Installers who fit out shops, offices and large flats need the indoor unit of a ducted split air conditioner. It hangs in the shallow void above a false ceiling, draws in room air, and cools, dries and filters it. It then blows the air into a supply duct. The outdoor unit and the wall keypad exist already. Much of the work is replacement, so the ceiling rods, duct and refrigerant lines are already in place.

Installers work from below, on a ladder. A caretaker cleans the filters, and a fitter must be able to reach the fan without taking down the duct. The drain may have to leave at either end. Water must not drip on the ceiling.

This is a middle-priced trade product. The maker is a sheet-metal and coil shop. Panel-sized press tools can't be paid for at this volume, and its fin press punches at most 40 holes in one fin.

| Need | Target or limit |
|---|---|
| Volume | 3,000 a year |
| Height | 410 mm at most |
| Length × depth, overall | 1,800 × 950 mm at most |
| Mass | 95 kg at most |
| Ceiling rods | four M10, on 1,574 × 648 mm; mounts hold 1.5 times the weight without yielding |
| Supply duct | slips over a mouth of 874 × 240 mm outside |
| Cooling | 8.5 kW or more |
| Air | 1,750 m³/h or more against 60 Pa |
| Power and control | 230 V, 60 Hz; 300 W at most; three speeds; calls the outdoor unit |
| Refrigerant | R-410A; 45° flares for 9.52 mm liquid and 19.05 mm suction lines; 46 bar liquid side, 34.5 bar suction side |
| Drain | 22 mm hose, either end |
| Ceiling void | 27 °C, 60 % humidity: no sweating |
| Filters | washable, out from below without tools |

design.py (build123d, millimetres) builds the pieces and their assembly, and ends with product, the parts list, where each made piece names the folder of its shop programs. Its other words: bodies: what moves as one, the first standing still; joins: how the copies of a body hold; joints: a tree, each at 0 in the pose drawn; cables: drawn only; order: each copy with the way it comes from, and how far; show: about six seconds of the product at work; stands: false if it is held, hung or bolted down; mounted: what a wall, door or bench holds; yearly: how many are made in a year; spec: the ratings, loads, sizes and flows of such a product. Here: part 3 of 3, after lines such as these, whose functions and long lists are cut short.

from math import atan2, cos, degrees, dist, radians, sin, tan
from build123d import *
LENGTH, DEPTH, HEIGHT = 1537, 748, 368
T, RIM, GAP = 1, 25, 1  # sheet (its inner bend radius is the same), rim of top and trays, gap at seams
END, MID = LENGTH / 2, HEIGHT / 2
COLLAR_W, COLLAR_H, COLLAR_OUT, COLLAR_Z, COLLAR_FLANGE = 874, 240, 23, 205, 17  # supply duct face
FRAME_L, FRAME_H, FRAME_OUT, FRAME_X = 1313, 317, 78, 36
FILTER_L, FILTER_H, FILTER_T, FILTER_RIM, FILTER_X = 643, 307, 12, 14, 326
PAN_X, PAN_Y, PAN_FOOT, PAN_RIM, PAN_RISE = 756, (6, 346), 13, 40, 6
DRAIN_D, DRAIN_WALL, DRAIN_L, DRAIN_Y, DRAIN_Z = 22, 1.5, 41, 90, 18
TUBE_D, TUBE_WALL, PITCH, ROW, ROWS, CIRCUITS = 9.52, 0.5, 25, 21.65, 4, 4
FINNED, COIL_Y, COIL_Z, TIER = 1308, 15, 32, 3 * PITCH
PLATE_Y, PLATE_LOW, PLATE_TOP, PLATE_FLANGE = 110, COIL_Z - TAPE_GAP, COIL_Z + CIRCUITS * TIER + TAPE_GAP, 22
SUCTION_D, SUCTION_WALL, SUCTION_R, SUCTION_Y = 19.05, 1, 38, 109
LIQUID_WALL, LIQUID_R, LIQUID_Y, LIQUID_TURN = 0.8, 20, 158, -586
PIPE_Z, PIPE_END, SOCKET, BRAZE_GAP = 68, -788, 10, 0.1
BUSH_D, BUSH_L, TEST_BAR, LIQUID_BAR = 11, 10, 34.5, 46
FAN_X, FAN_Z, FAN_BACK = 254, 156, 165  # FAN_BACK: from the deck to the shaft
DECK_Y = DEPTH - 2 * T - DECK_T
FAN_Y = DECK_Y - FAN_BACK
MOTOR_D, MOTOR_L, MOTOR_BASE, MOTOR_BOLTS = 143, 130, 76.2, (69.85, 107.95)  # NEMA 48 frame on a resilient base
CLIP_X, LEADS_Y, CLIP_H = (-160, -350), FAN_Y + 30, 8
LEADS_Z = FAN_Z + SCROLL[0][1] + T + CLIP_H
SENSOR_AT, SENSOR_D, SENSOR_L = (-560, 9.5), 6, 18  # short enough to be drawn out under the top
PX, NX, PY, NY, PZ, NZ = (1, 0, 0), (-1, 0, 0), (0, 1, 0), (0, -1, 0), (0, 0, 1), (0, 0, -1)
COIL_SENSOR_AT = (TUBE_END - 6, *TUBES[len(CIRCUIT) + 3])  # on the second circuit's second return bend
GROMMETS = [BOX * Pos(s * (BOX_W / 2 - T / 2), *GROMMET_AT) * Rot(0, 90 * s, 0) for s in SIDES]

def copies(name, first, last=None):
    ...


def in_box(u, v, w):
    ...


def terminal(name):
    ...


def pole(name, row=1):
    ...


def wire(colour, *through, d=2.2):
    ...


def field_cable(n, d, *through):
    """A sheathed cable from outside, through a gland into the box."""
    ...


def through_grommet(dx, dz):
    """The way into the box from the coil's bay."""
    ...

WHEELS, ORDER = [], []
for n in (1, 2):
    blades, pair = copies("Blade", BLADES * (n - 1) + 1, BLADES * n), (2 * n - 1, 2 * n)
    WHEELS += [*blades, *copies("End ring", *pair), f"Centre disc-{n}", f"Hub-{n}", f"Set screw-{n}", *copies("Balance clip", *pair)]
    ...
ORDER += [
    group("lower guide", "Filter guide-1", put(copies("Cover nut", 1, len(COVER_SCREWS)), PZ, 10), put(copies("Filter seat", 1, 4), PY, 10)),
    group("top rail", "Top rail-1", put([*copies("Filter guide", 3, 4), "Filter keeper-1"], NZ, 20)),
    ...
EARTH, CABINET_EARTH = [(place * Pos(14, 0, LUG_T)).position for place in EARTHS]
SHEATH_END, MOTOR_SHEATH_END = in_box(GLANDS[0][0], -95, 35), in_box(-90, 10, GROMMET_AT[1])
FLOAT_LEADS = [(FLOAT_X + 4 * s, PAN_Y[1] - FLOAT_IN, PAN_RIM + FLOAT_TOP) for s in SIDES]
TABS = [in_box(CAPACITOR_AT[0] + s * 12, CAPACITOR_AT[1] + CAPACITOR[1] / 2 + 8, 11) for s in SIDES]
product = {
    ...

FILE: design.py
    "cables": [
        # The installer's cables to the outdoor unit and the keypad are cut short
        field_cable(0, 11, (SHEATH_END, PZ)), field_cable(1, 6, (in_box(90, -80, 50), PZ), (in_box(85, 80, 50), PZ), (terminal("KEYPAD"), PX)),
        *[wire(colour, (SHEATH_END, PZ), (pole(name, -1), PX)) for name, colour in (("PE", "green"), ("C", "orange"), ("L", "brown"), ("N", "white"))],
        wire("brown", (pole("L"), NX), (terminal("L"), PX)),
        wire("white", (pole("N"), NX), (terminal("N"), PX)),
        wire("orange", (pole("C"), NX), (terminal("COMP"), PX)),
        wire("green", (pole("PE", -1), NX), (EARTH, PX)),
        wire("green", (CABINET_EARTH, PX), *through_grommet(0, -2.5), (in_box(93, 60, 20), NZ), (in_box(93, -50, 20), NZ), (EARTH, PX)),
        wire("white", (TABS[0], PZ), (pole("N"), PX)),
        # The motor's six cores run in one sheath, through the clips on the right scroll
        wire("black", ((-40, FAN_Y, FAN_Z + MOTOR_D / 2), PZ), ((-105, LEADS_Y, LEADS_Z), NX), ((-420, LEADS_Y, LEADS_Z), NX),
             (GROMMETS[1].position + Vector(0, 20, 0), NY), (GROMMETS[1].position - Vector(0, 5, 0), NY), (MOTOR_SHEATH_END, NZ), d=7.5),
        *[wire(colour, (MOTOR_SHEATH_END, NZ), (end, PX), d=1.8) for colour, end in (
            ("black", terminal("HIGH")), ("blue", terminal("MED")), ("red", terminal("LOW")), ("white", pole("N")), ("green", EARTH), ("brown", TABS[1]))],
        # Twin leads of the sensors
        wire("black", ((*SENSOR_AT, PLATE_TOP + T + 3), PZ), ((-600, 120, 350), PY), *through_grommet(2, 1), (terminal("SENSOR"), PX), d=3),
        # The coil sensor's lead runs by way of the float switch, which breaks one core
        wire("black", (Vector(COIL_SENSOR_AT) + Vector(0, TUBE_D / 2 + 7, 0), PY), (FLOAT_LEADS[0], NZ), d=3),
        wire("black", (FLOAT_LEADS[1], PZ), *through_grommet(-2, 1), (terminal("COIL"), PX), d=3),
    ],
    "order": ORDER,
    "show": [{"move": {"fan": 2160}, "seconds": 6, "steady": True}],
    "stands": False,
    "mounted": copies("Hanger", 1, 4),
    "spec": {
        "volts": 230, "watts": 267, "size": [1633, 849, HEIGHT], "grams": 76000,
        "loads": [{"in": name, "bar": TEST_BAR} for name in ("Hairpin-1", "Return bend-1", "Header-1", "Suction pipe-1")]
        + [{"in": name, "bar": LIQUID_BAR} for name in ("Liquid pipe-1", "Distributor-1")],
        "flows": [
            {"of": "refrigerant", "bar": TEST_BAR, "in": [PIPE_END + 20, LIQUID_Y, PIPE_Z], "out": [PIPE_END + 20, SUCTION_Y, PIPE_Z]},
            {"of": "air", "bar": 0, "in": [FRAME_X + FILTER_X, COIL_Y - 5, MID], "out": [FAN_X, DECK_Y, COLLAR_Z]},
            {"of": "water", "bar": 0, "in": [30 - PAN_X, DRAIN_Y, DRAIN_Z], "out": [-END, DRAIN_Y, DRAIN_Z]},
        ],
    },
}
